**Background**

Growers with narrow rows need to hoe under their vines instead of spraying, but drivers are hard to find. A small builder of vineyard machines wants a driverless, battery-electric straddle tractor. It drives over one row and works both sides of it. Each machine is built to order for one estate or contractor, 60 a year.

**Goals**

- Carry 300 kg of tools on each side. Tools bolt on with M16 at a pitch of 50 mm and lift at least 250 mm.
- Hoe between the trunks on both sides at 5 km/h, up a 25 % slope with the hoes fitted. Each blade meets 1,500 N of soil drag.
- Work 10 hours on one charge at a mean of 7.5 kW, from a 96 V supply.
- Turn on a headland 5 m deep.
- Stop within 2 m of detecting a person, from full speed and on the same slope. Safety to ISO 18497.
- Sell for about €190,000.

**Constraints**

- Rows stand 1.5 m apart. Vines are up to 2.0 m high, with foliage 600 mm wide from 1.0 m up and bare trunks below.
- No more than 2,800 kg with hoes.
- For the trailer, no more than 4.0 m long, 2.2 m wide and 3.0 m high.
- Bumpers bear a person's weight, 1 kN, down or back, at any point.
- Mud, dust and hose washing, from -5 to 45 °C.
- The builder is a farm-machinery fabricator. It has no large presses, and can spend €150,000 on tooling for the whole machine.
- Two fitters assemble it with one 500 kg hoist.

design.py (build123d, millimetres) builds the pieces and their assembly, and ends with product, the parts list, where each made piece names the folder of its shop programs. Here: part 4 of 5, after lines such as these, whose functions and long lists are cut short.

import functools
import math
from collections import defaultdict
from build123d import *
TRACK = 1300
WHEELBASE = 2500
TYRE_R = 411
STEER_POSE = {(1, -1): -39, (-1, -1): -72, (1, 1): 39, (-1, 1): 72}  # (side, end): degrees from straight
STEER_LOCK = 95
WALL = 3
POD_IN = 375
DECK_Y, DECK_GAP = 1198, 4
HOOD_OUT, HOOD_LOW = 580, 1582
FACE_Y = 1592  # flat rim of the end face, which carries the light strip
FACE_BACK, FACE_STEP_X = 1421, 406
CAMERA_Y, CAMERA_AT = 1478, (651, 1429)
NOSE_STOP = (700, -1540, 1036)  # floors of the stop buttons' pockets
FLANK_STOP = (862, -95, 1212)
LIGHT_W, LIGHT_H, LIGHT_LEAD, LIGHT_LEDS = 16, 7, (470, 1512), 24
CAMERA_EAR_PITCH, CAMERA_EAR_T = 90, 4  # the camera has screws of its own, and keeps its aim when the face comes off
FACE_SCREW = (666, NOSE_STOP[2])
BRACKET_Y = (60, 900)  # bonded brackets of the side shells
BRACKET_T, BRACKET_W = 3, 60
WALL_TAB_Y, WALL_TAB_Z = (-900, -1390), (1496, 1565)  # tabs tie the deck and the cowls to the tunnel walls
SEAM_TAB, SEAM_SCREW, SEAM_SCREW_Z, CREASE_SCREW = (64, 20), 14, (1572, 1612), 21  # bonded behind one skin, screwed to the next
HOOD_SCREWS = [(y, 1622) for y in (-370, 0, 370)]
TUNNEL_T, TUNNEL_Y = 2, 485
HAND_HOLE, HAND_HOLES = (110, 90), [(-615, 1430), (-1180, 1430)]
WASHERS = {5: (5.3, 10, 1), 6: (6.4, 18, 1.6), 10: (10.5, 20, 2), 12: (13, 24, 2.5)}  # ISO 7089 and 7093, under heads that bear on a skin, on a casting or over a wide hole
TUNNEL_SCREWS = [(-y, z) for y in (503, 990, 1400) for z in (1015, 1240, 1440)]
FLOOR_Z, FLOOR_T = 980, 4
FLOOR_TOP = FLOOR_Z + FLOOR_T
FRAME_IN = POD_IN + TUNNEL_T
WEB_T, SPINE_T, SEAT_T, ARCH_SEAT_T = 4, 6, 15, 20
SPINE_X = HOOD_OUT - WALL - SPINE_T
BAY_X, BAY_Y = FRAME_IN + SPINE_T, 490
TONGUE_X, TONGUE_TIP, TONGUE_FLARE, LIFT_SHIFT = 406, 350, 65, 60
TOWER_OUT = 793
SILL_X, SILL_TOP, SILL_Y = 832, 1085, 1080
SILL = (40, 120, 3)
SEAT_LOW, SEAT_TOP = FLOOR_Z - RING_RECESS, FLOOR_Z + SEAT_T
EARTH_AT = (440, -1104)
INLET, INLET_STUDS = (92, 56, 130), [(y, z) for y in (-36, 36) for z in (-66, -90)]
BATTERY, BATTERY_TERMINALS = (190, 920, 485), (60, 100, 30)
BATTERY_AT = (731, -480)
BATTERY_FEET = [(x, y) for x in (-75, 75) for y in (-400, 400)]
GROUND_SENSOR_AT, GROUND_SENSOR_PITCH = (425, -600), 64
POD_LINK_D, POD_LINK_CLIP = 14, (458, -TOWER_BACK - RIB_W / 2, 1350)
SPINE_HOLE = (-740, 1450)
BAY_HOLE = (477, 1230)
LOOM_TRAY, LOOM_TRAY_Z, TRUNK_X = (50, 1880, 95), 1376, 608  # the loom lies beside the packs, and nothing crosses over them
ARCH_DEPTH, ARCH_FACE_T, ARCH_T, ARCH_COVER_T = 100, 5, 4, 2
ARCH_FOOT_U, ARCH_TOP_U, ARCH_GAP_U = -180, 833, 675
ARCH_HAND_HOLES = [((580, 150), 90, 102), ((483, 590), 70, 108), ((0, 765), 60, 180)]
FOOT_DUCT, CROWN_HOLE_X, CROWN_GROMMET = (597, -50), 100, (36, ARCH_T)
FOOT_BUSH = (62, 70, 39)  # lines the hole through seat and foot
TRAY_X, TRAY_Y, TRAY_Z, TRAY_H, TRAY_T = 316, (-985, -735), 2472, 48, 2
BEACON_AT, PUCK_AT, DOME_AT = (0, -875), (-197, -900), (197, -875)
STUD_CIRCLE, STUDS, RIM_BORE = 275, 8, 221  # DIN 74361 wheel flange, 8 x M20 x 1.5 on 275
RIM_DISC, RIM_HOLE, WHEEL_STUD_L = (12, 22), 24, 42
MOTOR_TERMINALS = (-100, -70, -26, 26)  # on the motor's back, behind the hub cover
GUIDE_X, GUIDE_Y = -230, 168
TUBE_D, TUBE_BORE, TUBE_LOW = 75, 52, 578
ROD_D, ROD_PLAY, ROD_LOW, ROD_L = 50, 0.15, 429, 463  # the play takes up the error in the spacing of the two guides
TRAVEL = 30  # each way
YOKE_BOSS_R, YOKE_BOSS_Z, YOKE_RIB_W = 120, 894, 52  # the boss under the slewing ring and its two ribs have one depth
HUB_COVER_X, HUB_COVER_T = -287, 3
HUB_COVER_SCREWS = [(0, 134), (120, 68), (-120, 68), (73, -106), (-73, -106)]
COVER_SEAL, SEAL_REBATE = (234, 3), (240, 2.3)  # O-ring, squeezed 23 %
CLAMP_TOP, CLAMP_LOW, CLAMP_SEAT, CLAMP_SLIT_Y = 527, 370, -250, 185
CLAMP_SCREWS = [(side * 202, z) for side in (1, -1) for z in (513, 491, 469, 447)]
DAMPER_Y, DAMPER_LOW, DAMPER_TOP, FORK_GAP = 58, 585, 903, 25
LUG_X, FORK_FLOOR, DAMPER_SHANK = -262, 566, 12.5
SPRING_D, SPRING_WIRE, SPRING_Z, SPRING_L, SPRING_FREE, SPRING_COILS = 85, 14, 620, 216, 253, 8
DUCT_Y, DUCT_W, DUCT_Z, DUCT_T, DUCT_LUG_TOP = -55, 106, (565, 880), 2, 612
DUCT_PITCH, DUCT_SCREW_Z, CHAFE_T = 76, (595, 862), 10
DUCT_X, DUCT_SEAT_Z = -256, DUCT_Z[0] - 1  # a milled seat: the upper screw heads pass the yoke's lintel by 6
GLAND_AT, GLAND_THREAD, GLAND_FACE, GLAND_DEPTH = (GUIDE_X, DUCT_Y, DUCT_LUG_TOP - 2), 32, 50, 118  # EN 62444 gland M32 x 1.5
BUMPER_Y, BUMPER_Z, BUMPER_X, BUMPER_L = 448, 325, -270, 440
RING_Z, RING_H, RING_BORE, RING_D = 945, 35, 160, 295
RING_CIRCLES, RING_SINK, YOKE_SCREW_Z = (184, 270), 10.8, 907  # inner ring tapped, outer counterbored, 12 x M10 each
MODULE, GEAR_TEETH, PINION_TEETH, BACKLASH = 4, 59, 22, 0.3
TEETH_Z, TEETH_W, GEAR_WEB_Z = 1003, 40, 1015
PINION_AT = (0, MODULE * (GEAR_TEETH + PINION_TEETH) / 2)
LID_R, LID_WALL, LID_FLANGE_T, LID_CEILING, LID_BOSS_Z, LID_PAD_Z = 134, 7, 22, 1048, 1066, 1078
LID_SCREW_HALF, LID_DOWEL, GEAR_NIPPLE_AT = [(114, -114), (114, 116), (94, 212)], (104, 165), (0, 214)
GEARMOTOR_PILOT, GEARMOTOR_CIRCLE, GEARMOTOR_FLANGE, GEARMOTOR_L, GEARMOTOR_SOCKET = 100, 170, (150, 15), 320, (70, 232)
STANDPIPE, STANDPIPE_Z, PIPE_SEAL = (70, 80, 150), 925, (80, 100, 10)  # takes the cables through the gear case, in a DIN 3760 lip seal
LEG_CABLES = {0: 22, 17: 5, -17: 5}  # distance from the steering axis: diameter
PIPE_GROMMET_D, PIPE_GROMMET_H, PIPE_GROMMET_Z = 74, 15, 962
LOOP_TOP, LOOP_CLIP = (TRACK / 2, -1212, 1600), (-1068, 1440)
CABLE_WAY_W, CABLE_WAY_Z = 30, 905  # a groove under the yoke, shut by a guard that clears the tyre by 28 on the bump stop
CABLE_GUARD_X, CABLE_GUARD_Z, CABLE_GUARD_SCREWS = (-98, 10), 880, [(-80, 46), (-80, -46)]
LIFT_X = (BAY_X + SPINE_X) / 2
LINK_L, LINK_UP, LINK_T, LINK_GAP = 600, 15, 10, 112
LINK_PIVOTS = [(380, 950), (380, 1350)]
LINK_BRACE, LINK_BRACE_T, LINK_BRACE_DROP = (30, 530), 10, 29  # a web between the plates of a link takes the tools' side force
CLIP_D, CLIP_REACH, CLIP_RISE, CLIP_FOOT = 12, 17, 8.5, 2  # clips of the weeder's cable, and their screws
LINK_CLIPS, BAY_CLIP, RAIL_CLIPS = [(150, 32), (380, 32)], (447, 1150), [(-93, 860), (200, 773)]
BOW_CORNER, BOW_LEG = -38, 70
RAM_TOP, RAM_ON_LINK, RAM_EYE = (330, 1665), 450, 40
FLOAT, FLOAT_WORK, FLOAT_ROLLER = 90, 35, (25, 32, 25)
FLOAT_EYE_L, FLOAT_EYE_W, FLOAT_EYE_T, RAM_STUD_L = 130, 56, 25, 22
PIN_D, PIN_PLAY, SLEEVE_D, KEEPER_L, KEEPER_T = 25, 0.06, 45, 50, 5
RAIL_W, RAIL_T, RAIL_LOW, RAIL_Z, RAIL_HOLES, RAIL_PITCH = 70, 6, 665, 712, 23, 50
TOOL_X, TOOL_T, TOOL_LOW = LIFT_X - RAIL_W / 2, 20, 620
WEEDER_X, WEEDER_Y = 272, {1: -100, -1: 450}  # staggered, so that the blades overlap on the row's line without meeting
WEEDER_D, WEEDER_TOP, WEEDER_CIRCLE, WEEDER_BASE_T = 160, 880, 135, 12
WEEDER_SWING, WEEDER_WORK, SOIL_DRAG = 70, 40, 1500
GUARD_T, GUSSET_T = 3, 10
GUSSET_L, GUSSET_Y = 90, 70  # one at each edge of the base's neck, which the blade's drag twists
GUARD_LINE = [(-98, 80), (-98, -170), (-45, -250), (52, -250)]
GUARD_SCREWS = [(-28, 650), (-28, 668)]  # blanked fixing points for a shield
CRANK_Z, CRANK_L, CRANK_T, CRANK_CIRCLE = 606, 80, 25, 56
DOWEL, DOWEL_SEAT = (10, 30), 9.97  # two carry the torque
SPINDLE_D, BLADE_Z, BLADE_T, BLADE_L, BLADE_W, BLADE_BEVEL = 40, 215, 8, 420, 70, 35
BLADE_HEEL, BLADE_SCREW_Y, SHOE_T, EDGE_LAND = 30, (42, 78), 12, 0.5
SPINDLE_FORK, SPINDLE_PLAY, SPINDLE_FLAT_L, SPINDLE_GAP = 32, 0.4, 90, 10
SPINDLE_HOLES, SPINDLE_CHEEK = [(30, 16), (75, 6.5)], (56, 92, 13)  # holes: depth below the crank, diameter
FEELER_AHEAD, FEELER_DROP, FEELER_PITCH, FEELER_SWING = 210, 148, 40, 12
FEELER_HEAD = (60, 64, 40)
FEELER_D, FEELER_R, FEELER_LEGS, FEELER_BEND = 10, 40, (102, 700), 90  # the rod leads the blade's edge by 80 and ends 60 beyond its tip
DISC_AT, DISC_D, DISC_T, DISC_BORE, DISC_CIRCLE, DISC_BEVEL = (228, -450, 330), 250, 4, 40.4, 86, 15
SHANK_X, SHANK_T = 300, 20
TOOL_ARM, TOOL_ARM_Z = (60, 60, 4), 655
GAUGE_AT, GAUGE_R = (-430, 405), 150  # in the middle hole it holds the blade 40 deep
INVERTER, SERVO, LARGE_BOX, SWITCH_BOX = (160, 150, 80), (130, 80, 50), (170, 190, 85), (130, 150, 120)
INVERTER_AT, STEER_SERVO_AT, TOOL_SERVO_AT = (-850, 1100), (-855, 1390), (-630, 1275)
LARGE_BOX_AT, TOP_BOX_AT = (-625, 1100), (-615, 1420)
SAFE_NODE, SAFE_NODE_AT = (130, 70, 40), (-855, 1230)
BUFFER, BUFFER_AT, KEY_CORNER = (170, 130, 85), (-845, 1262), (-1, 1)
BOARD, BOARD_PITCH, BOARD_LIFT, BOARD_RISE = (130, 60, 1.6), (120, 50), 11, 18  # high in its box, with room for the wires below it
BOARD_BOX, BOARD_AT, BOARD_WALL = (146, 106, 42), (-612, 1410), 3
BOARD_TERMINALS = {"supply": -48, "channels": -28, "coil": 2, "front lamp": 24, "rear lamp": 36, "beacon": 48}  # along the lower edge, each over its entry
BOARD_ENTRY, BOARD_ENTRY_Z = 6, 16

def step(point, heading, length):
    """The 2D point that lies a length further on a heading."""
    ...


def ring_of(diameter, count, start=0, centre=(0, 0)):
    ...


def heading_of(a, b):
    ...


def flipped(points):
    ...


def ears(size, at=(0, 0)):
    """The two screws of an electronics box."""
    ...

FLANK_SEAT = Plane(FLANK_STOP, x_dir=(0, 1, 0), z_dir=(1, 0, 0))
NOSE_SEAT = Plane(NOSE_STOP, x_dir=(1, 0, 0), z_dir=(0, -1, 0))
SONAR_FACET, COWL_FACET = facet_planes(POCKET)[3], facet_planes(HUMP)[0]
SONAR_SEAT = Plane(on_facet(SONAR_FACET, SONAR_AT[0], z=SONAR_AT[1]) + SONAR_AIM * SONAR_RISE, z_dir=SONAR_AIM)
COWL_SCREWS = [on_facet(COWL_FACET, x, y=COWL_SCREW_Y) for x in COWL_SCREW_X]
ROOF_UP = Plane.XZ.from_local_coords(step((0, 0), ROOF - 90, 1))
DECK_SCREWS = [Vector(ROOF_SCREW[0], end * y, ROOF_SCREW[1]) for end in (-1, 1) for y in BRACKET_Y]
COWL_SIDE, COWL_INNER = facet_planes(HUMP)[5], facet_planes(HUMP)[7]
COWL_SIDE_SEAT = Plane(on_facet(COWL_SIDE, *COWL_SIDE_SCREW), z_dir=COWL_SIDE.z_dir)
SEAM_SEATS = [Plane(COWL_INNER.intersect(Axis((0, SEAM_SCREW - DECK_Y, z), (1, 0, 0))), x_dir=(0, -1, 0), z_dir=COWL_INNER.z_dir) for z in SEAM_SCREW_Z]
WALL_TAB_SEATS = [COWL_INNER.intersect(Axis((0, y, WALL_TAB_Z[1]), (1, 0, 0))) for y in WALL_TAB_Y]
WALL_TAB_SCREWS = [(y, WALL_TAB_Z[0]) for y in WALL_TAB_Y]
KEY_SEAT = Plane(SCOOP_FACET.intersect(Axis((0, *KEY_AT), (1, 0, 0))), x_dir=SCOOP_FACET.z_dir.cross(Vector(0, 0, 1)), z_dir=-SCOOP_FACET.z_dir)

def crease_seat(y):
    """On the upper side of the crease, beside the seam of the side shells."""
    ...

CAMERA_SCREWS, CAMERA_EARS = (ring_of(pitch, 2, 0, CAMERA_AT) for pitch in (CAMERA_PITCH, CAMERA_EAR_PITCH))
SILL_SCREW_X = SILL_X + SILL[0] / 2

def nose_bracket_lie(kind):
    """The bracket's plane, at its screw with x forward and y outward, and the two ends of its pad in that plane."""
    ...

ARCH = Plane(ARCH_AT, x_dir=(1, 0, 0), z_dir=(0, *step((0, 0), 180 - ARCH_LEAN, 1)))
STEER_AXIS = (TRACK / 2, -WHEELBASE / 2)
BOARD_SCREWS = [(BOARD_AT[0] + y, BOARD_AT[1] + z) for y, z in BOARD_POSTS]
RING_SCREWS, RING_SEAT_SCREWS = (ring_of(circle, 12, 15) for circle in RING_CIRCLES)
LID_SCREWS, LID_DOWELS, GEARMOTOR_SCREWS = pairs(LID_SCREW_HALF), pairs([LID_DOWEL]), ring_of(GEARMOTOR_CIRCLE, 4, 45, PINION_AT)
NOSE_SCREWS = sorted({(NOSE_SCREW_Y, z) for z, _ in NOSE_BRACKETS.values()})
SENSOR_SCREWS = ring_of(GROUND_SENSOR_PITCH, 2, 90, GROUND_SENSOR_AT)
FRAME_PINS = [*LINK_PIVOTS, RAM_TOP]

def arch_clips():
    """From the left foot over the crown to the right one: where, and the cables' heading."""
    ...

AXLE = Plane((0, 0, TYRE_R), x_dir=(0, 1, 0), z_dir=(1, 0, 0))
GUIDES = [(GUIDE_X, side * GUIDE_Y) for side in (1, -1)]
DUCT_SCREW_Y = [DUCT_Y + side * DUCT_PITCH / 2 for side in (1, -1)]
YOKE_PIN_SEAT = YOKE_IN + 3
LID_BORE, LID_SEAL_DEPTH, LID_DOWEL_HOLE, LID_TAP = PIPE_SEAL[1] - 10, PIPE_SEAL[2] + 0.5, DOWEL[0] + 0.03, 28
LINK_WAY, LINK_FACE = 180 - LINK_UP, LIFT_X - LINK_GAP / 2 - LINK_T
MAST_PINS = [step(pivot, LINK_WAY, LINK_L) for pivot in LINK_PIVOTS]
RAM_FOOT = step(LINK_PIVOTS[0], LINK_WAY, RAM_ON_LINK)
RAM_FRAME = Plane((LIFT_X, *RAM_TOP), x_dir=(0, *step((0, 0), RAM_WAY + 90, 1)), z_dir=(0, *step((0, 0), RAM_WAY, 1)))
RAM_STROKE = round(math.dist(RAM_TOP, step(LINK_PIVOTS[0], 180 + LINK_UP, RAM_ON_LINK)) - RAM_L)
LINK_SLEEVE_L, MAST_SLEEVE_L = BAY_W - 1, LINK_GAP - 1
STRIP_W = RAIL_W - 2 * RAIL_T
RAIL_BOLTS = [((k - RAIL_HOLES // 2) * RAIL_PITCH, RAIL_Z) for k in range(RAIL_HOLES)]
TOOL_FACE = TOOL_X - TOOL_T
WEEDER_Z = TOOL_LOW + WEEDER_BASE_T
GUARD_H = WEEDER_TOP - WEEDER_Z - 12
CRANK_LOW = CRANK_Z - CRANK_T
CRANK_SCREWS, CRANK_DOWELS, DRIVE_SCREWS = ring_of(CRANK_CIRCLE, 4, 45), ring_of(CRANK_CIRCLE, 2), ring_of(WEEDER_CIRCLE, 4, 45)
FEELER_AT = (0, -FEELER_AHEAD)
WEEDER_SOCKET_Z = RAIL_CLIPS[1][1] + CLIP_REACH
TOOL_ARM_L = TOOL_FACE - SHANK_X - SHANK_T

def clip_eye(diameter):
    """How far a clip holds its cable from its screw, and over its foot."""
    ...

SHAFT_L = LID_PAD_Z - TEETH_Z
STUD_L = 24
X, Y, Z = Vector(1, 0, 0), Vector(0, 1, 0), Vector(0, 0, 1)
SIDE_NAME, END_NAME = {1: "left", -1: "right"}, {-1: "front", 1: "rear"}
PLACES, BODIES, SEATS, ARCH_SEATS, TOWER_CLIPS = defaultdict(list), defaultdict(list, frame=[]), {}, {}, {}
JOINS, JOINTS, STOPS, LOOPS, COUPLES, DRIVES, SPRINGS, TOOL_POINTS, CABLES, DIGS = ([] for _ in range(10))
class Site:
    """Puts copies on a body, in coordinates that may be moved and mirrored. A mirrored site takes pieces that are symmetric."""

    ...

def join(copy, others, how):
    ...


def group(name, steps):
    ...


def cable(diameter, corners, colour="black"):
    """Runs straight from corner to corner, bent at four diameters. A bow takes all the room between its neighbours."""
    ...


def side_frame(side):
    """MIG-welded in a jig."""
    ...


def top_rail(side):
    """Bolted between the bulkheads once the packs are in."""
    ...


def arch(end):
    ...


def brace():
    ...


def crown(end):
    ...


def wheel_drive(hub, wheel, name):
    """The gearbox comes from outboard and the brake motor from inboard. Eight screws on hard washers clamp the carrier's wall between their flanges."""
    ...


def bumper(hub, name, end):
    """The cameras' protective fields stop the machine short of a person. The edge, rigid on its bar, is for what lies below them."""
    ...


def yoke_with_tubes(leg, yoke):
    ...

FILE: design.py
def corner_site(side, end, body):
    outboard = step((0, 0), STEER_POSE[side, end] + 90 - 90 * side, 1)
    return Site(f"{END_NAME[end]} {SIDE_NAME[side]} {body}", Plane((side * TRACK / 2, end * WHEELBASE / 2, 0), x_dir=outboard, z_dir=Z))


def corner(side, end):
    name = f"{END_NAME[end]} {SIDE_NAME[side]}"
    leg, hub, wheel = (corner_site(side, end, body) for body in ("leg", "hub", "wheel"))
    yoke, strut = leg.put("Yoke"), (GUIDE_X, DAMPER_Y, 0)
    damper, spring = [hub.put("Damper body", strut), leg.put("Damper rod", strut)], leg.put("Suspension spring", (GUIDE_X, DAMPER_Y, SPRING_Z))
    slide = hub.joint(f"{name} suspension", "slide", leg, (GUIDE_X, 0, TUBE_LOW), Z, range=[-TRAVEL, TRAVEL])
    STOPS.extend({"joint": slide, "at": at, "between": damper} for at in (-TRAVEL, TRAVEL))
    SPRINGS.append({"copy": spring, "from": hub.route((*strut[:2], SPRING_Z))[0], "to": leg.route((*strut[:2], SPRING_Z + SPRING_L))[0]})
    duct_screws = [hub.screws("Button screw M5x12", [(DUCT_X - DUCT_T, y, z) for y in DUCT_SCREW_Y], -X) for z in DUCT_SCREW_Z]
    bench = [hub.fit(carrier := hub.put("Hub carrier")), *wheel_drive(hub, wheel, name), hub.fit(hub.put("Cable gland", GLAND_AT, Z, X), Z, 40),
             hub.fit(rods := [hub.put("Guide rod", (*at, ROD_LOW)) for at in GUIDES], Z, 200), hub.screws("Cap screw M8x40", [(CLAMP_SEAT, *at) for at in CLAMP_SCREWS], -X),
             hub.fit(hub.put("Cable duct"), -X, 90), duct_screws[0], hub.fit(hub.lay("Chafe pad", (DUCT_X + CHAFE_T / 2, DUCT_Y, DUCT_SCREW_Z[1]), Y, Z), Z, 50), duct_screws[1],
             group(f"{name} strut", [hub.fit(damper), hub.fit(spring, -Z, 300), *[hub.fit(hub.put(ring, strut), -Z, 60) for ring in ("Spring seat", "Seat lock ring")]]),
             hub.fit(f"@{name} strut", Z, 330), hub.screws("Cap screw M12x60", [(LUG_X, DAMPER_Y, DAMPER_LOW)], -X),
             group(f"{name} yoke", yoke_with_tubes(leg, yoke)), leg.fit(f"@{name} yoke", Z, 360), leg.screws("Cap screw M12x90", [(YOKE_PIN_SEAT, DAMPER_Y, DAMPER_TOP)], -X),
             hub.fit(hub.put("Cover seal", (HUB_COVER_X + SEAL_REBATE[1] / 2, 0, TYRE_R), X), -X, 30),
             hub.fit(hub.lay("Hub cover", (HUB_COVER_X - HUB_COVER_T / 2, 0, TYRE_R), Y, Z), -X, 30),
             hub.screws("Button screw M8x20", [(HUB_COVER_X - HUB_COVER_T, y, TYRE_R + z) for y, z in HUB_COVER_SCREWS], -X),
             *bumper(hub, f"{name} first bumper", 1), *bumper(hub, f"{name} second bumper", -1)]
    join(carrier, rods, "clamp")
    up_into_yoke = (-Z * 150, X * 500)
    before, after = steering(side, end)
    return [*before, group(f"{name} leg", bench), leg.fit(f"@{name} leg", -Z, 160),
            leg.thread([leg.put("Washer M10", (*at, YOKE_SCREW_Z), -Z) for at in RING_SCREWS], *up_into_yoke),
            leg.thread([leg.put("Cap screw M10x55", (*at, YOKE_SCREW_Z - WASHERS[10][2]), -Z) for at in RING_SCREWS], *up_into_yoke),
            leg.thread(leg.put("Cable guard"), *up_into_yoke),
            leg.thread([leg.put("Button screw M6x12", (*at, YOKE_BOSS_Z - DUCT_T), -Z) for at in CABLE_GUARD_SCREWS], *up_into_yoke), *after]


def steering(side, end):
    """The steps before the leg goes on, and those after. The gear is screwed to its ring on the bench; every other screw is driven from below or through the open tower."""
    name, pod, leg = f"{END_NAME[end]} {SIDE_NAME[side]}", Site("frame", Plane((*STEER_AXIS, 0)), side, end), corner_site(side, end, "leg")
    lid, seal = pod.put("Gear lid", z=Z, x=X * -side * end), pod.put("Pipe seal", (0, 0, LID_BOSS_Z - LID_SEAL_DEPTH))
    join(lid, seal, "press")
    join(SEATS[side, end], dowels := [pod.put("Dowel", (*at, SEAT_TOP - DOWEL[1] / 2)) for at in LID_DOWELS], "press")
    ring = [pod.put("Slewing ring outer", (0, 0, RING_Z)), leg.put("Slewing ring inner", (0, 0, RING_Z))]
    big = leg.put("Steering gear", (0, 0, FLOOR_Z))
    shaft_site, motor_at = Site(f"{name} pinion"), pod.point((*PINION_AT, LID_PAD_Z))
    mesh = -90 * end
    turn = mesh + 180 + ((mesh - heading_of((0, 0), tuple(leg.way(X)))) * GEAR_TEETH + 180) / PINION_TEETH
    tooth_way, pinion_at = Vector(step((0, 0), turn, 1)), motor_at - Z * SHAFT_L
    gearmotor = [pod.put("Steering gearmotor", (*PINION_AT, LID_PAD_Z)), shaft_site.put("Steering shaft", motor_at, Z, tooth_way)]
    pinion, circlip = shaft_site.put("Steering pinion", pinion_at, Z, tooth_way), shaft_site.put("Circlip", pinion_at, -Z, tooth_way)
    join(circlip, gearmotor[1], "snap")
    pose = STEER_POSE[side, end]
    steer = leg.joint(f"{name} steering", "hinge", pod, (0, 0, RING_Z), Z, range=[-STEER_LOCK - pose, STEER_LOCK - pose])
    COUPLES.append({"follows": shaft_site.joint(f"{name} pinion", "hinge", pod, motor_at, Z), "drive": steer, "ratio": -GEAR_TEETH / PINION_TEETH, "between": [pinion, big]})
    DRIVES.append({"joint": steer, "by": gearmotor, "rated": 1000, "peak": 2000, "speed": 36, "brake": True})  # 2.4 N m x 185 x 59 / 22 x 0.85; 18 kN on the pinion at the peak
    before = [pod.fit(dowels, Z, 560), group(lid, [pod.fit(lid), pod.fit(seal, Z, 40)]), pod.thread(f"@{lid}", Z * 130, -X * 65, -Y * 450),
              pod.screws("Cap screw M10x40", [(*at, SEAT_LOW) for at in LID_SCREWS], -Z), pod.fit(pod.put("Grease nipple", (*GEAR_NIPPLE_AT, SEAT_LOW), -Z), -Z, 30),
              group(f"{name} ring", [pod.fit(ring), leg.fit(big, Z, 30), leg.screws("Cap screw M10x50", [(*at, GEAR_WEB_Z) for at in RING_SCREWS], Z)]),
              pod.fit(f"@{name} ring", -Z, 150), pod.screws("Cap screw M10x35", [(*at, RING_Z + RING_SINK) for at in RING_SEAT_SCREWS], -Z)]
    after = [group(f"{name} steering drive", [pod.fit(gearmotor), pod.fit(pinion, -Z, 80), pod.fit(circlip, -Z, 20)]), pod.fit(f"@{name} steering drive", Z, 550),
             pod.screws("Cap screw M12x40", [(*at, LID_PAD_Z + GEARMOTOR_FLANGE[1]) for at in GEARMOTOR_SCREWS], Z)]
    return before, after


def road_wheel(side, end):
    site = corner_site(side, end, "wheel")
    axle = Site(site.body, Plane(site.frame.location * AXLE.location))
    return [axle.fit([axle.put("Rim"), axle.put("Tyre", z=Z * -side, x=X)], Z, 320), axle.fit([axle.put("Nut M20x1.5", (*at, RIM_DISC[1])) for at in ring_of(STUD_CIRCLE, STUDS)], Z, 160)]


def keyed_pin(site, piece, face_x, at, keeper_heading):
    """A pin with its welded keeper, pushed in from the tunnel and held by one screw."""
    pin, keeper = site.put(piece, (face_x - KEEPER_T - 3, *at), X), site.put("Pin keeper", (face_x - KEEPER_T / 2, *at), X, (0, *step((0, 0), keeper_heading, 1)))
    return [group(pin, [site.fit(pin), site.weld(keeper, pin, -X, 20)]), site.fit(f"@{pin}", -X, 230),
            site.screws("Button screw M6x12", [(face_x - KEEPER_T, *step(at, keeper_heading, KEEPER_L))], -X)]


def bushed(site, tube, at, length):
    """Presses a bush into each end of a welded sleeve."""
    bushes = [site.put("Pivot bush", (LIFT_X + end * length / 2, *at), X * -end) for end in (1, -1)]
    join(tube, bushes, "press")
    return [site.fit(bush, X * end, 40) for bush, end in zip(bushes, (1, -1))]


def on_lower_link(along, above):
    return step(step(LINK_PIVOTS[0], LINK_WAY, along), LINK_WAY - 90, above)


def clipped(site, face_x, screws, toward, out=-X):
    return [site.fit([site.put("Cable clip", (face_x, *at), out, toward) for at in screws], out, 60),
            site.screws("Button screw M6x8", [Vector(face_x, *at) + out * CLIP_FOOT for at in screws], out)]


def lift(side):
    name, pod = SIDE_NAME[side], Site(side=side)
    lower, upper, rail, case, rod, roller = (pod.on(f"{name} {body}") for body in ("lower link", "upper link", "carrier", "actuator", "actuator rod", "roller"))
    cheeks = [rail.lay("Carrier plate", (LIFT_X + k * (RAIL_W - RAIL_T) / 2, 0, 0), Y, Z) for k in (1, -1)]
    strips = [rail.lay(piece, (LIFT_X, 0, 0), Y, Z) for piece in ("Carrier back strip", "Carrier sole", "Carrier front strip")]
    masts = [rail.put("Mast sleeve", (LIFT_X - MAST_SLEEVE_L / 2, *at), X) for at in MAST_PINS]
    join(cheeks[0], tubes := [rail.put("Rail tube", (LIFT_X - STRIP_W / 2, *at), X) for at in RAIL_BOLTS], "weld")
    steps = [rail.fit(cheeks[0]), rail.fit(tubes, -X, 80), *[rail.weld(strip, cheeks[0], -X, 80) for strip in strips], rail.weld(cheeks[1], strips, -X, 50),
             *[rail.weld(one, cheeks, -X, 120) for one in masts]]
    steps += [one for tube, at in zip(masts, MAST_PINS) for one in bushed(rail, tube, at, MAST_SLEEVE_L)]
    along = Vector(0, *step((0, 0), LINK_WAY, 1))
    for link, pivot, pin in zip((lower, upper), LINK_PIVOTS, MAST_PINS):
        tube = link.put("Link sleeve", (BAY_X + 0.5, *pivot), X)
        arms = [link.lay("Link plate", (LIFT_X + k * (LINK_GAP + LINK_T) / 2, *pivot), along, along.cross(X)) for k in (1, -1)]
        join(cross := link.lay("Link brace", (LIFT_X, *step(pivot, LINK_WAY + 90, LINK_BRACE_DROP)), along, X), arms[1], "weld")
        welds = [link.weld(arms[0], tube, X, 60), link.weld(cross, arms[0], -X, 60), link.weld(arms[1], tube, -X, 60)]
        steps += [group(link.body, [link.fit(tube), *welds, *bushed(link, tube, pivot, LINK_SLEEVE_L)]), link.fit(f"@{link.body}", -along, 150),
                  *keyed_pin(link, "Short pin", LINK_FACE, pin, -LINK_UP)]
    push = RAM_FRAME.z_dir
    ram = [site.put(piece, RAM_FRAME.origin, push, RAM_FRAME.x_dir) for site, piece in ((case, "Actuator housing"), (rod, "Actuator rod"))]
    eye, wheel = rod.lay("Float eye", (LIFT_X, *RAM_FOOT), push, RAM_FRAME.x_dir), roller.put("Float roller", (LIFT_X - FLOAT_ROLLER[2] / 2, *RAM_FOOT), X)
    spacers = [[site.put(piece, (LIFT_X + k * (width + 0.5) / 2, *at), X * k) for k in (1, -1)]
               for site, piece, width, at in ((lower, "Short spacer", FLOAT_EYE_T, RAM_FOOT), (pod, "Long spacer", RAM_EYE, RAM_TOP))]
    steps += [group(case.body, [rod.fit(ram), rod.fit(eye, push, 40), roller.fit(wheel, X, 60)]), rod.fit(f"@{case.body}", -push, 700),
              *[lower.thread(one, -push * 100, X * k * 200) for one, k in zip(spacers[0], (1, -1))],
              *keyed_pin(lower, "Short pin", LINK_FACE, RAM_FOOT, -LINK_UP)]

    axis = X * side
    for site, on, at in ((lower, pod, LINK_PIVOTS[0]), (upper, pod, LINK_PIVOTS[1]), (rail, lower, MAST_PINS[0]), (case, pod, RAM_TOP)):
        site.joint(f"{site.body} pivot", "hinge", on, (LIFT_X, *at), axis)
    stroke = rod.joint(f"{name} lift", "slide", case, (LIFT_X, *RAM_TOP), push, range=[0, RAM_STROKE])
    STOPS.extend({"joint": stroke, "at": at, "between": ram} for at in (0, RAM_STROKE))
    # The carrier's weight keeps the roller at the end of the slot until the ground lifts the gauge wheel
    ride = roller.joint(f"{name} float", "slide", rod, (LIFT_X, *RAM_FOOT), -push, range=[0, FLOAT], after={stroke: RAM_STROKE}, holds_by="load")
    STOPS.extend({"joint": ride, "at": at, "between": [wheel, eye]} for at in (0, FLOAT))
    LOOPS.extend({"between": [a.body, b.body], "at": pod.point((LIFT_X, *at)), "axis": X} for a, b, at in ((upper, rail, MAST_PINS[1]), (roller, lower, RAM_FOOT)))
    DRIVES.append({"joint": stroke, "by": ram, "rated": 10000, "peak": 13000, "speed": 30, "brake": True})
    TOOL_POINTS.append({"on": cheeks[0], "at": pod.point((LIFT_X, 0, RAIL_Z)), "payload_kg": 300})
    steps += [*clipped(lower, LINK_FACE, [on_lower_link(*at) for at in LINK_CLIPS], along.cross(X)), *clipped(rail, TOOL_X, RAIL_CLIPS[:1], -Y)]
    if WEEDER_Y[side] > RAIL_CLIPS[1][0]:
        steps += clipped(rail, TOOL_X, RAIL_CLIPS[1:], Z)
    return [*clipped(pod, BAY_X, [BAY_CLIP], -Y, X), group(f"{name} lift", steps), pod.thread(f"@{name} lift", -Y * LIFT_SHIFT, -Z * 850), pod.fit(spacers[1], Z, 150),
            *[one for at in FRAME_PINS for one in keyed_pin(pod, "Long pin", FRAME_IN, at, 90)]]


def weeder_site(side, body):
    return Site(f"{SIDE_NAME[side]} {body}", Plane((WEEDER_X, WEEDER_Y[side], 0)), side)


def weeder(side):
    """A trunk presses the feeler back, and the drive draws the blade out of the row until the feeler is free again."""
    rail, arm, feeler = (weeder_site(side, body) for body in ("carrier", "weeder", "feeler"))
    name, face, shoe_z = arm.body, TOOL_FACE - WEEDER_X, BLADE_Z + BLADE_T
    base, back = rail.lay("Weeder base", (0, 0, TOOL_LOW + WEEDER_BASE_T / 2)), rail.lay("Weeder plate", (face + TOOL_T / 2, 0, 0), Y, Z)
    guard, front = Site(rail.body).put("Weeder guard" if side > 0 else "Weeder guard B", rail.point((0, 0, WEEDER_Z + GUARD_H / 2))), GUARD_LINE[-1][1]
    drive = [rail.put("Weeder drive", (0, 0, WEEDER_Z), Z, Y), arm.put("Weeder output", (0, 0, WEEDER_Z))]
    crank, blade = arm.lay("Weeder crank", (0, 0, CRANK_Z - CRANK_T / 2)), arm.put("Weeder blade", (0, CRANK_L, BLADE_Z), Z, Y)
    across, hinge = Vector(step((0, 0), -WEEDER_WORK, 1)), Vector(0, CRANK_L, CRANK_LOW)  # at work the spindle's bolts lie square to the row
    cheeks = [arm.lay("Spindle cheek", hinge + across * k * (SPINDLE_FORK + SPINDLE_CHEEK[2]) / 2, across.cross(Z) * k * side, Z) for k in (1, -1)]
    grip, pins = across * (SPINDLE_FORK / 2 + SPINDLE_CHEEK[2]), []
    for (depth, _), size, bolt in zip(SPINDLE_HOLES, (16, 6), ("Pivot bolt M16x90", "Hex bolt M6x70")):
        at = hinge - Z * depth
        pins += [arm.screws(bolt, [at + grip], across), arm.fit(arm.put(f"Lock nut M{size}", at - grip, -across), -across, 45)]
    spindle, shoe = arm.put("Weeder spindle", (0, CRANK_L, shoe_z + SHOE_T), Z, across), arm.lay("Blade shoe", (0, CRANK_L, shoe_z + SHOE_T / 2), Y, X)
    join(crank, dowels := [arm.put("Dowel", (*at, CRANK_Z - DOWEL[1] / 2)) for at in CRANK_DOWELS], "press")
    bolts = arm.screws("Hex bolt M10x20", [(0, CRANK_L + k, BLADE_Z) for k in BLADE_SCREW_Y], -Z)
    DIGS.extend([blade, shoe, spindle, *bolts["put"]])
    at, rest = (*FEELER_AT, CRANK_LOW), step((0, 0), -FEELER_SWING / 2, 1)
    # The sensor rides on the crank, so that the feeler swings and folds with the blade
    sensor = [arm.put("Feeler head", at), arm.put("Feeler sensor", at, Z, rest), arm.put("Feeler spring", at), feeler.put("Feeler shaft", at)]
    steps = [rail.fit(base), rail.weld(back, base, X, 30),
             *[rail.weld(rail.lay("Weeder gusset", (face, k * GUSSET_Y, WEEDER_Z), X, Z), [base, back], Z, 150) for k in (1, -1)],
             rail.nutted(guard, Y, M5=[(x, front + GUARD_T, z) for x, z in GUARD_SCREWS]), rail.weld(f"@{guard}", base, Z, 150),
             rail.screws("Button screw M5x6", [(x, front, z) for x, z in GUARD_SCREWS], -Y), rail.fit(drive, Z, 330),
             rail.screws("Cap screw M10x30", [(*p, TOOL_LOW) for p in DRIVE_SCREWS], -Z),
             group(f"{name} arm", [arm.fit(crank), *[arm.weld(one, crank, -Z, 30) for one in cheeks], arm.fit(dowels, Z, 30)]),
             arm.fit(f"@{name} arm", -Z, 30), arm.screws("Cap screw M10x40", [(*p, CRANK_LOW) for p in CRANK_SCREWS], -Z),
             group(f"{name} hoe", [arm.fit(spindle), arm.weld(shoe, spindle, -Z, 30), arm.fit(blade, -Z, 30), bolts]), arm.fit(f"@{name} hoe", -Z, 100), *pins,
             arm.fit(sensor, -Z, 30), arm.screws("Cap screw M8x40", [(*p, CRANK_Z) for p in ring_of(FEELER_PITCH, 2, 90, FEELER_AT)], Z, 280),
             feeler.fit(feeler.lay("Feeler rod", (22, -FEELER_AHEAD, CRANK_LOW - FEELER_DROP), -X, Y), -X, 70),
             feeler.screws("Set screw M8x10", [(*FEELER_AT, CRANK_LOW - FEELER_DROP - FEELER_D / 2 - 10)], -Z)]
    swing = arm.joint(name, "hinge", rail, (0, 0, WEEDER_Z), Z * side, range=[0, WEEDER_SWING])
    DRIVES.append({"joint": swing, "by": drive, "rated": 400, "peak": 1000, "speed": 180, "brake": False})  # 5 N m x 100 x 0.8; the soil asks 251 at work, 366 right out
    # A trunk moves it; the sensor's own spring holds it on its stop at 0
    touch = feeler.joint(feeler.body, "hinge", arm, (*FEELER_AT, CRANK_LOW - 70), -Z * side, range=[0, FEELER_SWING], holds_by="load")
    STOPS.extend({"joint": touch, "at": angle, "between": [sensor[3], sensor[1]]} for angle in (0, FEELER_SWING))
    return [group(name, steps), rail.fit(f"@{name}", -Z, 350), rail.screws("Hex bolt M16x90", [(face + TOOL_T + RAIL_W, k * RAIL_PITCH, RAIL_Z) for k in (1, -1)], X)]


def disc_and_gauge_wheel(side):
    name, rail = SIDE_NAME[side], Site(f"{SIDE_NAME[side]} carrier", side=side)
    disc, wheel = rail.on(f"{name} disc"), rail.on(f"{name} gauge wheel")
    x, y, z = DISC_AT
    back, arm = rail.lay("Disc plate", (TOOL_X - TOOL_T / 2, y, 0), Y, Z), rail.put("Disc arm", (TOOL_FACE - TOOL_ARM_L / 2, y, TOOL_ARM_Z), X, Y)
    cutter = [rail.fit(back), rail.weld(arm, back, -X, 30), rail.weld(rail.lay("Disc shank", (SHANK_X + SHANK_T / 2, y, z), Y, Z), arm, -X, 30),
              rail.fit([rail.put("Disc axle", (SHANK_X, y, z), -X, Y), disc.put("Disc hub", (SHANK_X, y, z), -X, Y)], -X, 60), rail.fit(rail.put("Lock nut M20", (SHANK_X + SHANK_T, y, z), X), X, 140),
              disc.fit(coulter := disc.put("Disc", (x + DISC_T, y, z), -X, Y), -X, 30), disc.screws("Hex bolt M8x16", [(x, *at) for at in ring_of(DISC_CIRCLE, 4, 0, (y, z))], -X)]
    DIGS.append(coulter)
    outer = TOOL_X + RAIL_W
    hub = (outer + TOOL_T, *GAUGE_AT)
    gauge = [rail.fit(rail.lay("Gauge leg", (outer + TOOL_T / 2, y, 0), Y, Z)), rail.fit([rail.put("Gauge axle", hub, X), wheel.put("Gauge rim", hub, X), wheel.put("Gauge tyre", hub, X)], X, 60),
             rail.fit(rail.put("Lock nut M20", (outer, *GAUGE_AT), -X), -X, 40)]
    disc.joint(disc.body, "hinge", rail, DISC_AT, X * side)
    wheel.joint(wheel.body, "hinge", rail, hub, X * side)
    return [group(disc.body, cutter), rail.fit(f"@{disc.body}", -Z, 200), group(wheel.body, gauge), rail.fit(f"@{wheel.body}", X, 100),
            rail.screws("Hex bolt M16x110", [(outer + TOOL_T, y + k * RAIL_PITCH, RAIL_Z) for k in (1, -1)], X)]


LARGE_BOXES = {(1, -1): "Navigation computer", (-1, -1): "Safety controller", (1, 1): "Charger", (-1, 1): "Converter"}

def electrics(side, end):
    half = Site(side=side, end=end)
    boxes = [("Traction inverter", INVERTER, INVERTER_AT), ("Servo drive", SERVO, STEER_SERVO_AT), ("Servo drive", SERVO, TOOL_SERVO_AT), (LARGE_BOXES[side, end], LARGE_BOX, LARGE_BOX_AT)]
    if LARGE_BOXES[side, end] == "Navigation computer":
        boxes.append(("Safety node", SAFE_NODE, SAFE_NODE_AT))
    if (side, end) == KEY_CORNER:
        boxes.append(("Buffer battery", BUFFER, BUFFER_AT))
    steps = [half.fit([half.put(piece, (SPINE_X, *at), -X, Y) for piece, _, at in boxes], -X, 220)]
    if end > 0:
        boxes.append(("Contactor box", SWITCH_BOX, TOP_BOX_AT))
        steps.append(half.fit([half.put(piece, (SPINE_X - depth, *TOP_BOX_AT), -X, Y) for piece, depth in (("Contactor box", 0), ("Isolator knob", SWITCH_BOX[2]))], -X, 220))
    else:
        boxes.append(("Board box", BOARD_BOX, BOARD_AT))
        steps += [half.thread(half.put("Board box", (SPINE_X, *BOARD_AT), -X, Y * -side), (-20, 0, 0), (0, 0, 200)),
                  half.fit(half.put("Stop relay board", (SPINE_X - BOARD_LIFT, BOARD_AT[0], BOARD_AT[1] + BOARD_RISE), -X, Y * -side), -X, 220),
                  half.screws("Cap screw M4x8", [(SPINE_X - BOARD_LIFT - BOARD[2], *at) for at in BOARD_SCREWS], -X, 210),
                  half.fit(half.put("Board box lid", (SPINE_X - BOARD_BOX[2] - BOARD_WALL / 2, *BOARD_AT), -X, Y * -side), -X, 220)]
    return [*steps, half.thread([half.put("Button screw M6x10", (SPINE_X - 4, *p), -X) for _, size, at in boxes for p in ears(size, at)], -X * 140, Z * 520),
            half.fit(half.put("Ground sensor", (*GROUND_SENSOR_AT, FLOOR_Z), -Z, Y), -Z, 50),
            half.screws("Button screw M6x16", [(*at, FLOOR_Z - 6) for at in SENSOR_SCREWS], -Z),
            half.fit(half.put("Battery", (*BATTERY_AT, FLOOR_TOP)), Z, 600),
            half.screws("Hex bolt M10x20", [(BATTERY_AT[0] + x, BATTERY_AT[1] + y, FLOOR_Z) for x, y in BATTERY_FEET], -Z)]


def charge_inlet():
    """Behind the rear hand hole of the left tunnel wall, with an earth screw of its own."""
    half, (y, z), face = Site(end=1), HAND_HOLES[1], FRAME_IN + WEB_T
    points = [(y + a, z + b) for a, b in INLET_STUDS]
    join("Inner cheek-2", studs := [half.put("Clinch stud M6x16", (FRAME_IN, *at), X) for at in points], "press")
    return [half.fit(studs, -X, 30), half.thread(half.put("Charge inlet", (face, y, z), X, -Y), X * 15, Y * 120, Z * 220),
            half.thread([half.put("Lock nut M6", (face + 4, *at), X) for at in points], X * 150, Z * 210),
            half.fit(half.put("Earth lug", (*EARTH_AT, SEAT_TOP), Z, -X), Z, 580), half.screws("Button screw M6x10", [(*EARTH_AT, SEAT_TOP + 1.5)], Z, 580)]


def cable_ways(side, end):
    """The bush goes in through the nose plate's window, once the arch stands."""
    half = Site(side=side, end=end)
    bush = half.put("Foot bush", ARCH.from_local_coords((FOOT_DUCT[0], ARCH_FOOT_U - SEAT_T - ARCH_SEAT_T, FOOT_DUCT[1])), ARCH.y_dir)
    join(ARCH_SEATS[side, end], bush, "press")
    return [half.thread(bush, ARCH.y_dir * -(FOOT_BUSH[2] + 2), Z * -130, Y * -300), *TOWER_CLIPS[side, end]]


def stop_button(site, seat):
    body, head, contacts = (site.put(f"Stop {part}", seat.origin, seat.z_dir, seat.x_dir) for part in ("body", "head", "contacts"))
    return [site.fit([body, head], seat.z_dir, 120), site.fit(contacts, -seat.z_dir, 130)]


def end_and_flank(side, end):
    half, name, hand = Site(side=side, end=end), f"{END_NAME[end]} {SIDE_NAME[side]}", "A" if side != end else "B"
    turned_round = Site(side=-end, end=end)
    face, shell = turned_round.put(f"End face {hand}"), turned_round.put(f"{name.capitalize()} shell")
    strip = turned_round.lay(("White light" if end < 0 else "Red light") + (" B" if hand == "B" else ""), (0, -FACE_Y - LIGHT_H / 2, 0), X, Z)
    sonar = half.put("Sonar", SONAR_SEAT.origin, SONAR_SEAT.z_dir)
    brackets = [half.lay(f"{level} shell bracket", (0, -y, 0), X, Z) for level in ("Lower", "Upper") for y in BRACKET_Y]
    join(strip, face, "glue")
    join(shell, brackets, "glue")
    flank = [*[half.nutted(one, Z, M6=[(SILL_SCREW_X, -y, SILL_TOP + BRACKET_T)]) for one, y in zip(brackets, BRACKET_Y)],
             half.fit(shell), *[half.fit(f"@{one}", -X, 200) for one in brackets[:2]], half.fit(brackets[2:], -X, 200)]
    seam = crease_seat(-end * SEAM_SCREW)
    if end < 0:
        flank += [*stop_button(half, FLANK_SEAT), *half.tabbed(shell, seam)]
    if (side, end) == KEY_CORNER:
        flank += [half.fit(half.put(f"Key {part}", KEY_SEAT.origin, KEY_SEAT.z_dir, KEY_SEAT.x_dir), KEY_SEAT.z_dir * way, 80) for part, way in (("switch", 1), ("contacts", -1))]
    for kind in ("Nose", "Ear" if end < 0 else "Scoop"):
        frame = nose_bracket_lie(kind)[0]
        join(shell, bracket := half.lay(f"{kind} bracket", frame.origin, frame.x_dir, frame.y_dir), "glue")
        flank += [half.nutted(bracket, X, M6=[frame.origin + X * BRACKET_T]), half.fit(f"@{bracket}", -X, 200)]
    nose = [half.fit(face), half.fit(strip, -Y, 30), *stop_button(half, NOSE_SEAT), half.fit(sonar, SONAR_SEAT.z_dir, 60),
            half.fit(half.put("Sonar nut", SONAR_SEAT.offset(-WALL).origin, -SONAR_SEAT.z_dir), -SONAR_SEAT.z_dir, 50)]
    return [half.fit(half.put("Camera", (CAMERA_AT[0], -FACE_BACK, CAMERA_AT[1]), -Y, X), -Y, 60),
            half.screws("Button screw M5x12", [(x, -FACE_BACK - CAMERA_EAR_T, z) for x, z in CAMERA_EARS], -Y, 70),
            half.fit(half.put("Face spacer", (FACE_SCREW[0], -FACE_BACK, FACE_SCREW[1]), -Y), -Y, 60),
            group(f"{name} nose", nose), half.fit(f"@{name} nose", -Y, 200), *half.washered("Black screw M5x12", [(x, -CAMERA_Y, z) for x, z in CAMERA_SCREWS], -Y, 5),
            *half.washered("Black screw M6x16", [(FACE_SCREW[0], NOSE_STOP[1], FACE_SCREW[1])], -Y),
            group(f"{name} flank", flank), half.fit(f"@{name} flank", X, 250),
            *half.washered("Button screw M6x12", [(SILL_SCREW_X, -y, SILL_TOP - SILL[2]) for y in BRACKET_Y], -Z),
            *half.washered("Button screw M6x16", [(TOWER_OUT - WEB_T, *at) for at in NOSE_SCREWS], -X, travel=440),
            *(half.washered("Button screw M6x12", [seam.origin], seam.z_dir) if end > 0 else [])]


def wall_tab(half, at):
    tab, inward = half.lay("Wall tab", (0, at.Y, 0), X, Z), -COWL_INNER.z_dir
    past_seat = [Y * 130] if at.Y < -DECK_Y else []
    join(tab, upper := half.put("Clinch nut M6", at + inward * (WALL + BRACKET_T), inward), "press")
    return [half.nutted(tab, X, half.fit(upper, inward, 12), M6=[(FRAME_IN + BRACKET_T, at.Y, WALL_TAB_Z[0])]),
            half.thread(f"@{tab}", *past_seat, Z * -58, X * -150), *half.washered("Button screw M6x12", [at], -inward)]


def roof_and_tunnel(side):
    pod = Site(side=side)
    steps = [pod.thread(Site(side=side, end=-side).put("Deck"), (0, 0, 24), (600, 0, 0)),
             pod.fit([pod.put("Deck spacer", at, -ROOF_UP) for at in DECK_SCREWS], ROOF_UP, 80), *pod.washered("Button screw M6x25", DECK_SCREWS, ROOF_UP),
             pod.fit(Site().put(f"{SIDE_NAME[side].capitalize()} hood"), Z, 200), *pod.washered("Button screw M6x12", [(HOOD_OUT, *at) for at in HOOD_SCREWS], X)]
    for end in END_NAME:
        half = Site(side=side, end=end)
        cowl, wall = Site(side=-end, end=end).put("Cowl A" if side != end else "Cowl B"), half.lay("Tunnel wall", (POD_IN + TUNNEL_T / 2, 0, 0), Y, Z)
        join(recess := half.lay("Recess floor", (FRAME_IN + TUNNEL_T / 2, 0, 0), Y, Z), wall, "glue")
        steps += [group(cowl, [half.fit(cowl), *[one for seat in SEAM_SEATS for one in half.tabbed(cowl, seat)]]), half.fit(f"@{cowl}", -Y, 450),
                  *half.washered("Button screw M6x12", COWL_SCREWS, COWL_FACET.z_dir), *half.washered("Button screw M6x12", [COWL_SIDE_SEAT.origin], COWL_SIDE.z_dir),
                  *half.washered("Button screw M6x12", [seat.origin for seat in SEAM_SEATS], COWL_INNER.z_dir), *[one for at in WALL_TAB_SEATS for one in wall_tab(half, at)],
                  group(wall, [half.fit(wall), half.fit(recess, X, 20)]), half.fit(f"@{wall}", -X, 20),
                  half.screws("Button screw M6x10", [(POD_IN, *at) for at in TUNNEL_SCREWS + WALL_TAB_SCREWS], -X),
                  *[half.plug_in("Service plug", wall, (POD_IN + TUNNEL_T / 2, *at), -X, Y) for at in HAND_HOLES]]
    return steps


def order_of_assembly():
    corners = list(STEER_POSE)
    stations = [(side_frame, zip(SIDE_NAME)), (corner, corners), (arch, zip(END_NAME)), (brace, [()]), (crown, zip(END_NAME)), (lift, zip(SIDE_NAME)), (electrics, corners),
                (top_rail, zip(SIDE_NAME)), (charge_inlet, [()]), (cable_ways, corners), (weeder, zip(SIDE_NAME)), (disc_and_gauge_wheel, zip(SIDE_NAME)),
                (end_and_flank, corners), (roof_and_tunnel, zip(SIDE_NAME)), (road_wheel, corners)]
    return [one for station, places in stations for place in places for one in station(*place)]


# ================================================================ Cables
def plug(site, box, at, along, lane, up=0):
    """From a socket on a box's lid out to a lane of the bay."""
    return site.route(*[(x, at[0] + along, at[1] + up) for x in (SPINE_X - box[2], lane)])


def terminal(side, name, lane):
    """From the mouth of a terminal straight down through its entry, and out to a lane of the bay."""
    x, y = SPINE_X - BOARD_ENTRY_Z, BOARD_AT[0] - side * BOARD_TERMINALS[name]
    mouth, below = BOARD_AT[1] + BOARD_RISE - BOARD[1] / 2 + 1, BOARD_AT[1] - BOARD_BOX[1] / 2 - 27
    return Site(side=side).route((x, y, mouth), (x, y, below), (lane, y, below))


SAFE_BOXES = {1: (SAFE_NODE, SAFE_NODE_AT), -1: (LARGE_BOX, LARGE_BOX_AT)}  # where the stop devices of each pod end


def through_spine(site, along, up, lane, trunk):
    """From a lane of the bay into the tray beside the batteries."""
    return site.route(*[(x, SPINE_HOLE[0] + along, SPINE_HOLE[1] + up) for x in (lane, trunk)])


# Cables from the rear bay to the front one: x in the tray, and their places in the rear and the front grommet
TRUNK = {"inverter": (616, (-13, -16), (-16, 10)), "servos": (600, (3, -15), (0, 10)), "supply": (586, (10, 0), (10, 6)), "drives": (588, (15, -12), (17, -2)),
         "coil": (586, (-3, 26), (10, 18)), "sensor": (587, (0, -27), (16, -12))}


def along_tray(side, name, rear_lane, front_lane):
    x, rear, front = TRUNK[name]
    rise = Site(side=side).route((x, -380, SPINE_HOLE[1] + rear[1]), (x, -540, SPINE_HOLE[1] + front[1]))
    return through_spine(Site(side=side, end=1), *rear, rear_lane, x) + rise + through_spine(Site(side=side), *front, front_lane, x)[::-1]


def up_the_arch(side, end, across, depth):
    x, w = FOOT_DUCT[0] + across, FOOT_DUCT[1] + depth
    return Site(frame=ARCH, side=side, end=end).route((x, -300, w), (x, 0, w), (455 + across, 690, w), (340, 765 + across, w))


def down_the_leg(side, end, across):
    """From the clip in the tower over the loop, down the steering axis, through the guard, and in a bow into the duct of the hub carrier."""
    half, leg, hub = Site(side=side, end=end), corner_site(side, end, "leg"), corner_site(side, end, "hub")
    square = Vector(step((0, 0), heading_of(LOOP_TOP, (FRAME_IN, LOOP_CLIP[0])) - 90, 1))
    beside = across * math.copysign(1, leg.way(Y).dot(half.way(square)))
    x, y, z = FRAME_IN + WEB_T + clip_eye(LEG_CABLES[0])[1] + abs(across) / 2, LOOP_CLIP[0] + beside, LOOP_CLIP[1]
    low = YOKE_BOSS_Z - 6 if across else (CABLE_WAY_Z + CABLE_GUARD_Z + DUCT_T) / 2
    return [*half.route((x, y, z - 35), (x, y, z + 30), (x + 20, y, LOOP_TOP[2]), Vector(LOOP_TOP) + square * beside),
            *leg.route(*[(0, across, z) for z in (STANDPIPE_Z + STANDPIPE[2], PIPE_GROMMET_Z + 2, low)], *[(x, across, low) for x in (low - PIPE_GROMMET_Z - 2, CABLE_GUARD_X[0] - 12)]),
            *leg.bow((GUIDE_X, DUCT_Y + across, low)), *hub.route((GUIDE_X, DUCT_Y + across, 700))]


def over_the_arch(pole):
    """A lead of the link between the pods, through the clips of the rear towers and the rear arch."""
    (reach, rise), (x, _, z), arch_site = clip_eye(POD_LINK_D), POD_LINK_CLIP, Site(frame=ARCH, end=1)
    box_end, x, z, ends = TOP_BOX_AT[0] - SWITCH_BOX[0] / 2, x + reach * pole, z + rise, []
    for side in SIDE_NAME:
        ends.append(Site(side=side, end=1).route((x + 26, box_end, 1382), (x + 26, box_end - 30, 1382), (x, -800, z), (x, -1130, z), (x + 40, -1260, z - 40))
                    + Site(frame=ARCH, side=side, end=1).route(*[(FOOT_DUCT[0] - 6 + 9 * pole, u, FOOT_DUCT[1] + 12) for u in (-310, -100)]))
    clips = [(*step(step(at, way - 90, reach * pole), way, along), w) for at, way in arch_clips()
             for along, w in ((-90, -36), (-25, -ARCH_FACE_T - rise), (25, -ARCH_FACE_T - rise), (90, -36))]
    shoulder = (385 + pole * reach / 2, ARCH_HAND_HOLES[2][0][1] + reach * pole, -36)
    return ends[0] + arch_site.route(*clips[:8], shoulder, *clips[8:12], *flipped([shoulder]), *clips[12:]) + ends[1][::-1]


def to_controller(side, end, slot, lamp=None, safe=False, near=False):
    """From a tower to the controller, to a safe input, or to a lamp output of the board, in the pod's front bay. near: from beside the bulkhead."""
    front, half, lane = Site(side=side), Site(side=side, end=end), 392 + 6 * slot
    box = SAFE_BOXES[side] if safe else (LARGE_BOX, LARGE_BOX_AT)
    socket = terminal(side, lamp, 490) if lamp else plug(front, *box, -36 + 7 * slot, lane, 6 * end)
    if end < 0:
        height = 1290 + 6 * slot
        return [*half.route((445, LOOP_CLIP[0] + 20 if near else -1280, height), (445, -930, height), (lane, socket[1][1].Y, height)), *socket[::-1]]
    x, z = step((0, 0), 40 * slot, 11)
    trunk, height = TRUNK_X + x, SPINE_HOLE[1] + z
    tower = [(430, -1030, 1385 + 2 * z), (500, -1030, height)] if near else [(trunk - 30, -1240, 1350 + z), (trunk - 30, -1140, height)]
    return [*half.route(*tower, (trunk, -1030, height), (trunk, -930, height), (trunk, -840, height - 52), (trunk, 540, height - 52)),
            *through_spine(front, -x, z - 15, lane, trunk)[::-1], *socket[::-1]]


def corner_cables(side, end):
    half, rear, hub = Site(side=side, end=end), Site(side=side, end=1), corner_site(side, end, "hub")
    inverter, steering, tool = (functools.partial(plug, half, box, at) for box, at in ((INVERTER, INVERTER_AT), (SERVO, STEER_SERVO_AT), (SERVO, TOOL_SERVO_AT)))
    front, outlet, lid = Site(side=side), BATTERY_AT[0] - BATTERY_TERMINALS[0] / 2, FLOOR_TOP + BATTERY[2]
    for pole in (1, -1):
        x, y, up, lane = 606 + 8 * pole, BATTERY_AT[1] - 15 * pole * end, 7.5 + 7.5 * end, 500 - 8 * pole
        cable(14, [*half.route((outlet, y, lid + 17), (x, y, lid + 17), (x, y - 160 * end, SPINE_HOLE[1] + up)), *through_spine(rear, -9 + 3 * end - 8 * pole, up, lane, x)[::-1],
                   *rear.route((lane, TOP_BOX_AT[0] - SWITCH_BOX[0] / 2, SPINE_HOLE[1] + up))], "orange")
    x, y = 586 - 3 * end, BATTERY_AT[1] + 38 * end
    cable(5, [*half.route((outlet, y, lid + 17), (x, y, lid + 17)), *through_spine(front, 3 * end - 2, 26, 425, x)[::-1],
              *plug(front, LARGE_BOX, LARGE_BOX_AT, -45, 425 + 3 * end, 6 * end)[::-1]])
    cable(12, steering(10, 470) + tool(-45, 470)[::-1], "orange")
    safe_output = plug(front, *SAFE_BOXES[side], 17 - SAFE_BOXES[side][0][0] / 2, 455, 6 * end) + (along_tray(side, "drives", 455, 455)[::-1] if end > 0 else [])
    for a, b in ((safe_output, inverter(62, 455)), (inverter(45, 465), steering(30, 478)), (steering(45, 490), tool(-25, 490))):
        cable(6, a + b[::-1])
    studs, socket = sum(MOTOR_TERMINALS[:2]) / 2, -60
    cable(LEG_CABLES[0], [*inverter(socket, 418), *half.route((418, INVERTER_AT[0] + socket, 1245), (440, LOOP_CLIP[0], 1245)), *down_the_leg(side, end, 0),
                          *hub.route((GUIDE_X, DUCT_Y, TYRE_R + 97), (GUIDE_X - 8, studs, TYRE_R + MOTOR_TERMINALS[3]))])
    y, z = STEER_AXIS[1] + PINION_AT[1], LID_PAD_Z + GEARMOTOR_SOCKET[1]
    cable(10, [*steering(-45, 489), *half.route((489, STEER_SERVO_AT[0] - 45, z + 24), (495, y, z), (STEER_AXIS[0] - GEARMOTOR_SOCKET[0], y, z))])
    sonar = [SONAR_SEAT.offset(-back).origin for back in (32, 58)]
    leads = [half.route((CAMERA_AT[0], -FACE_BACK, CAMERA_AT[1]), (CAMERA_AT[0], -1385, CAMERA_AT[1]), (CAMERA_AT[0], -1385, 1290)),
             half.route(*sonar, (490, -1450, 1320), (490, -1380, 1310)),
             half.route(Vector(NOSE_STOP) + Y * 33, Vector(NOSE_STOP) + Y * 85, (690, -1455, 1170), (690, -1380, 1170), (670, -1350, 1290))]
    for way, across in zip((1, -1), list(LEG_CABLES)[1:]):
        edge = way * (BUMPER_Y + 30)
        leads.append([*hub.route((-240, edge, BUMPER_Z + 16), (-240, edge, 368), (-175, way * 210, 368), (-175, way * 200, 600), (-175, DUCT_Y + across, 625)),
                      *down_the_leg(side, end, across)[::-1]])
    for slot, lead in enumerate(leads):
        cable(5, lead + to_controller(side, end, slot, safe=True, near=slot > 2))
    x, z = LIGHT_LEAD
    cable(5, half.route((x, -FACE_Y, z), (x, -1464, z), (x, -1464, 1325), (x, -1380, 1325)) + to_controller(side, end, 5, f"{END_NAME[end]} lamp"))
    sensor = half.route((*GROUND_SENSOR_AT, FLOOR_Z), (*GROUND_SENSOR_AT, 1050))
    if end > 0:
        sensor += along_tray(side, "sensor", 410, 445)
    cable(5, sensor + plug(front, *SAFE_BOXES[side], 30, 440, 6 * end)[::-1])


def crown_cables(end):
    """Both satellite antennas go down the left legs, to the receivers."""
    tray = Site(side=-end, end=end)
    for k, at in enumerate((PUCK_AT, BEACON_AT, DOME_AT), -1):
        side, w = 1 if at == PUCK_AT else -end, FOOT_DUCT[1] + 7 * k
        lead = tray.route((*at, TRAY_Z - STUD_L), (*at, TRAY_Z - 45)) + Site(frame=ARCH, side=side, end=end).route((CROWN_HOLE_X, 862, w), (CROWN_HOLE_X, 785, w))
        cable(5, lead + up_the_arch(side, end, 16, 7 * k - 10)[::-1] + to_controller(side, end, 7 + k, "beacon" if at == BEACON_AT else None))


def pod_cables(side):
    front, rear = Site(side=side), Site(side=side, end=1)
    link, rail, case = (front.on(f"{SIDE_NAME[side]} {body}") for body in ("lower link", "carrier", "actuator"))
    contactor = functools.partial(plug, rear, SWITCH_BOX, TOP_BOX_AT)
    top, under = (TOP_BOX_AT[1] + k * SWITCH_BOX[1] / 2 for k in (1, -1))
    cable(16, contactor(-45, 395) + plug(rear, INVERTER, INVERTER_AT, -15, 410)[::-1], "orange")
    cable(16, contactor(45, 395) + plug(rear, LARGE_BOX, LARGE_BOX_AT, 55, 395)[::-1], "orange")
    cable(16, [*rear.route((475, -660, under), (475, -660, 1285), (430, -775, 1285)), *along_tray(side, "inverter", 440, 470), *plug(front, INVERTER, INVERTER_AT, -15, 410)[::-1]], "orange")
    cable(12, rear.route((470, TOOL_SERVO_AT[0] + 45, under)) + plug(rear, SERVO, TOOL_SERVO_AT, 45, 470)[::-1], "orange")
    cable(12, [*rear.route((522, TOP_BOX_AT[0] - SWITCH_BOX[0] / 2, SPINE_HOLE[1] + TRUNK["servos"][1][1])), *along_tray(side, "servos", 522, 460),
               *plug(front, SERVO, STEER_SERVO_AT, -15, 460)[::-1]], "orange")
    source = plug(rear, BUFFER, BUFFER_AT, 45, 420) if side == KEY_CORNER[0] else plug(rear, LARGE_BOX, LARGE_BOX_AT, -45, 420)
    cable(8, [*source, *along_tray(side, "supply", 420, 440), *plug(front, LARGE_BOX, LARGE_BOX_AT, -56, 440)[::-1]])
    cable(6, [*terminal(side, "coil", 500), *along_tray(side, "coil", 540, 500)[::-1], *rear.route((540, -710, top + 45), (540, -650, top + 45), (540, -650, top))])
    for name, along in (("supply", 45), ("channels", 56)):
        cable(6, plug(front, *SAFE_BOXES[side], along, 460) + terminal(side, name, 500)[::-1])

    x, y, z = FLANK_STOP
    between_packs = front.route((x - 24, y, z + 19), (x - 24, y, 1280), (x - 24, 0, 1280), (660, 0, 1486), (596, 0, 1486), (596, -450, 1500), (596, -560, 1500))
    cable(5, [*between_packs, *through_spine(front, -11, 25, 480, 596)[::-1], *plug(front, *SAFE_BOXES[side], 37, 460)[::-1]])
    x, z = BAY_HOLE
    gearbox = [RAM_FRAME.from_local_coords((out, 0, 75)) for out in (-130, -42)]
    cable(10, [*plug(front, SERVO, TOOL_SERVO_AT, 10, x), *front.route((x, -540, z), (x, -440, z), (x, -440, 1610), (x, 0, 1610)), *front.bow(gearbox[0]), *case.route(gearbox[1])])
    (y0, z0), (y1, z1), behind = BAY_CLIP, RAIL_CLIPS[0], WEEDER_Y[side] + 170
    hang, run, drop = (BAY_X + CLIP_RISE, y0 - CLIP_REACH), LINK_FACE - CLIP_RISE, (TOOL_X - CLIP_RISE, y1 - CLIP_REACH)
    first, past, start, finish, last = (on_lower_link(along, LINK_CLIPS[0][1] + CLIP_REACH) for along in (BOW_CORNER, BOW_CORNER + BOW_LEG, 135, 395, 630))
    cable(12, [*plug(rear, SERVO, TOOL_SERVO_AT, 0, x), *rear.route((x, -540, z)), *front.route((x, hang[1], z), (*hang, z), (*hang, z0 - 15), (*hang, first[1] + BOW_LEG)),
               *front.bow((hang[0], *first)), *link.route((hang[0], *past), (run, *start), (run, *finish)), *link.bow((392, *last)),
               *rail.route((392, -160, 990), (*drop, z1 + 40), (*drop, WEEDER_SOCKET_Z), (drop[0], behind, WEEDER_SOCKET_Z), (WEEDER_X, behind, WEEDER_SOCKET_Z),
                           (WEEDER_X, WEEDER_Y[side] + WEEDER_D / 2 + 14, WEEDER_SOCKET_Z))], "orange")
    cable(5, weeder_site(side, "weeder").route((0, FEELER_HEAD[1] / 2 - FEELER_AHEAD, CRANK_LOW - 20), (0, 0, CRANK_LOW - 20), (0, 0, CRANK_Z)))
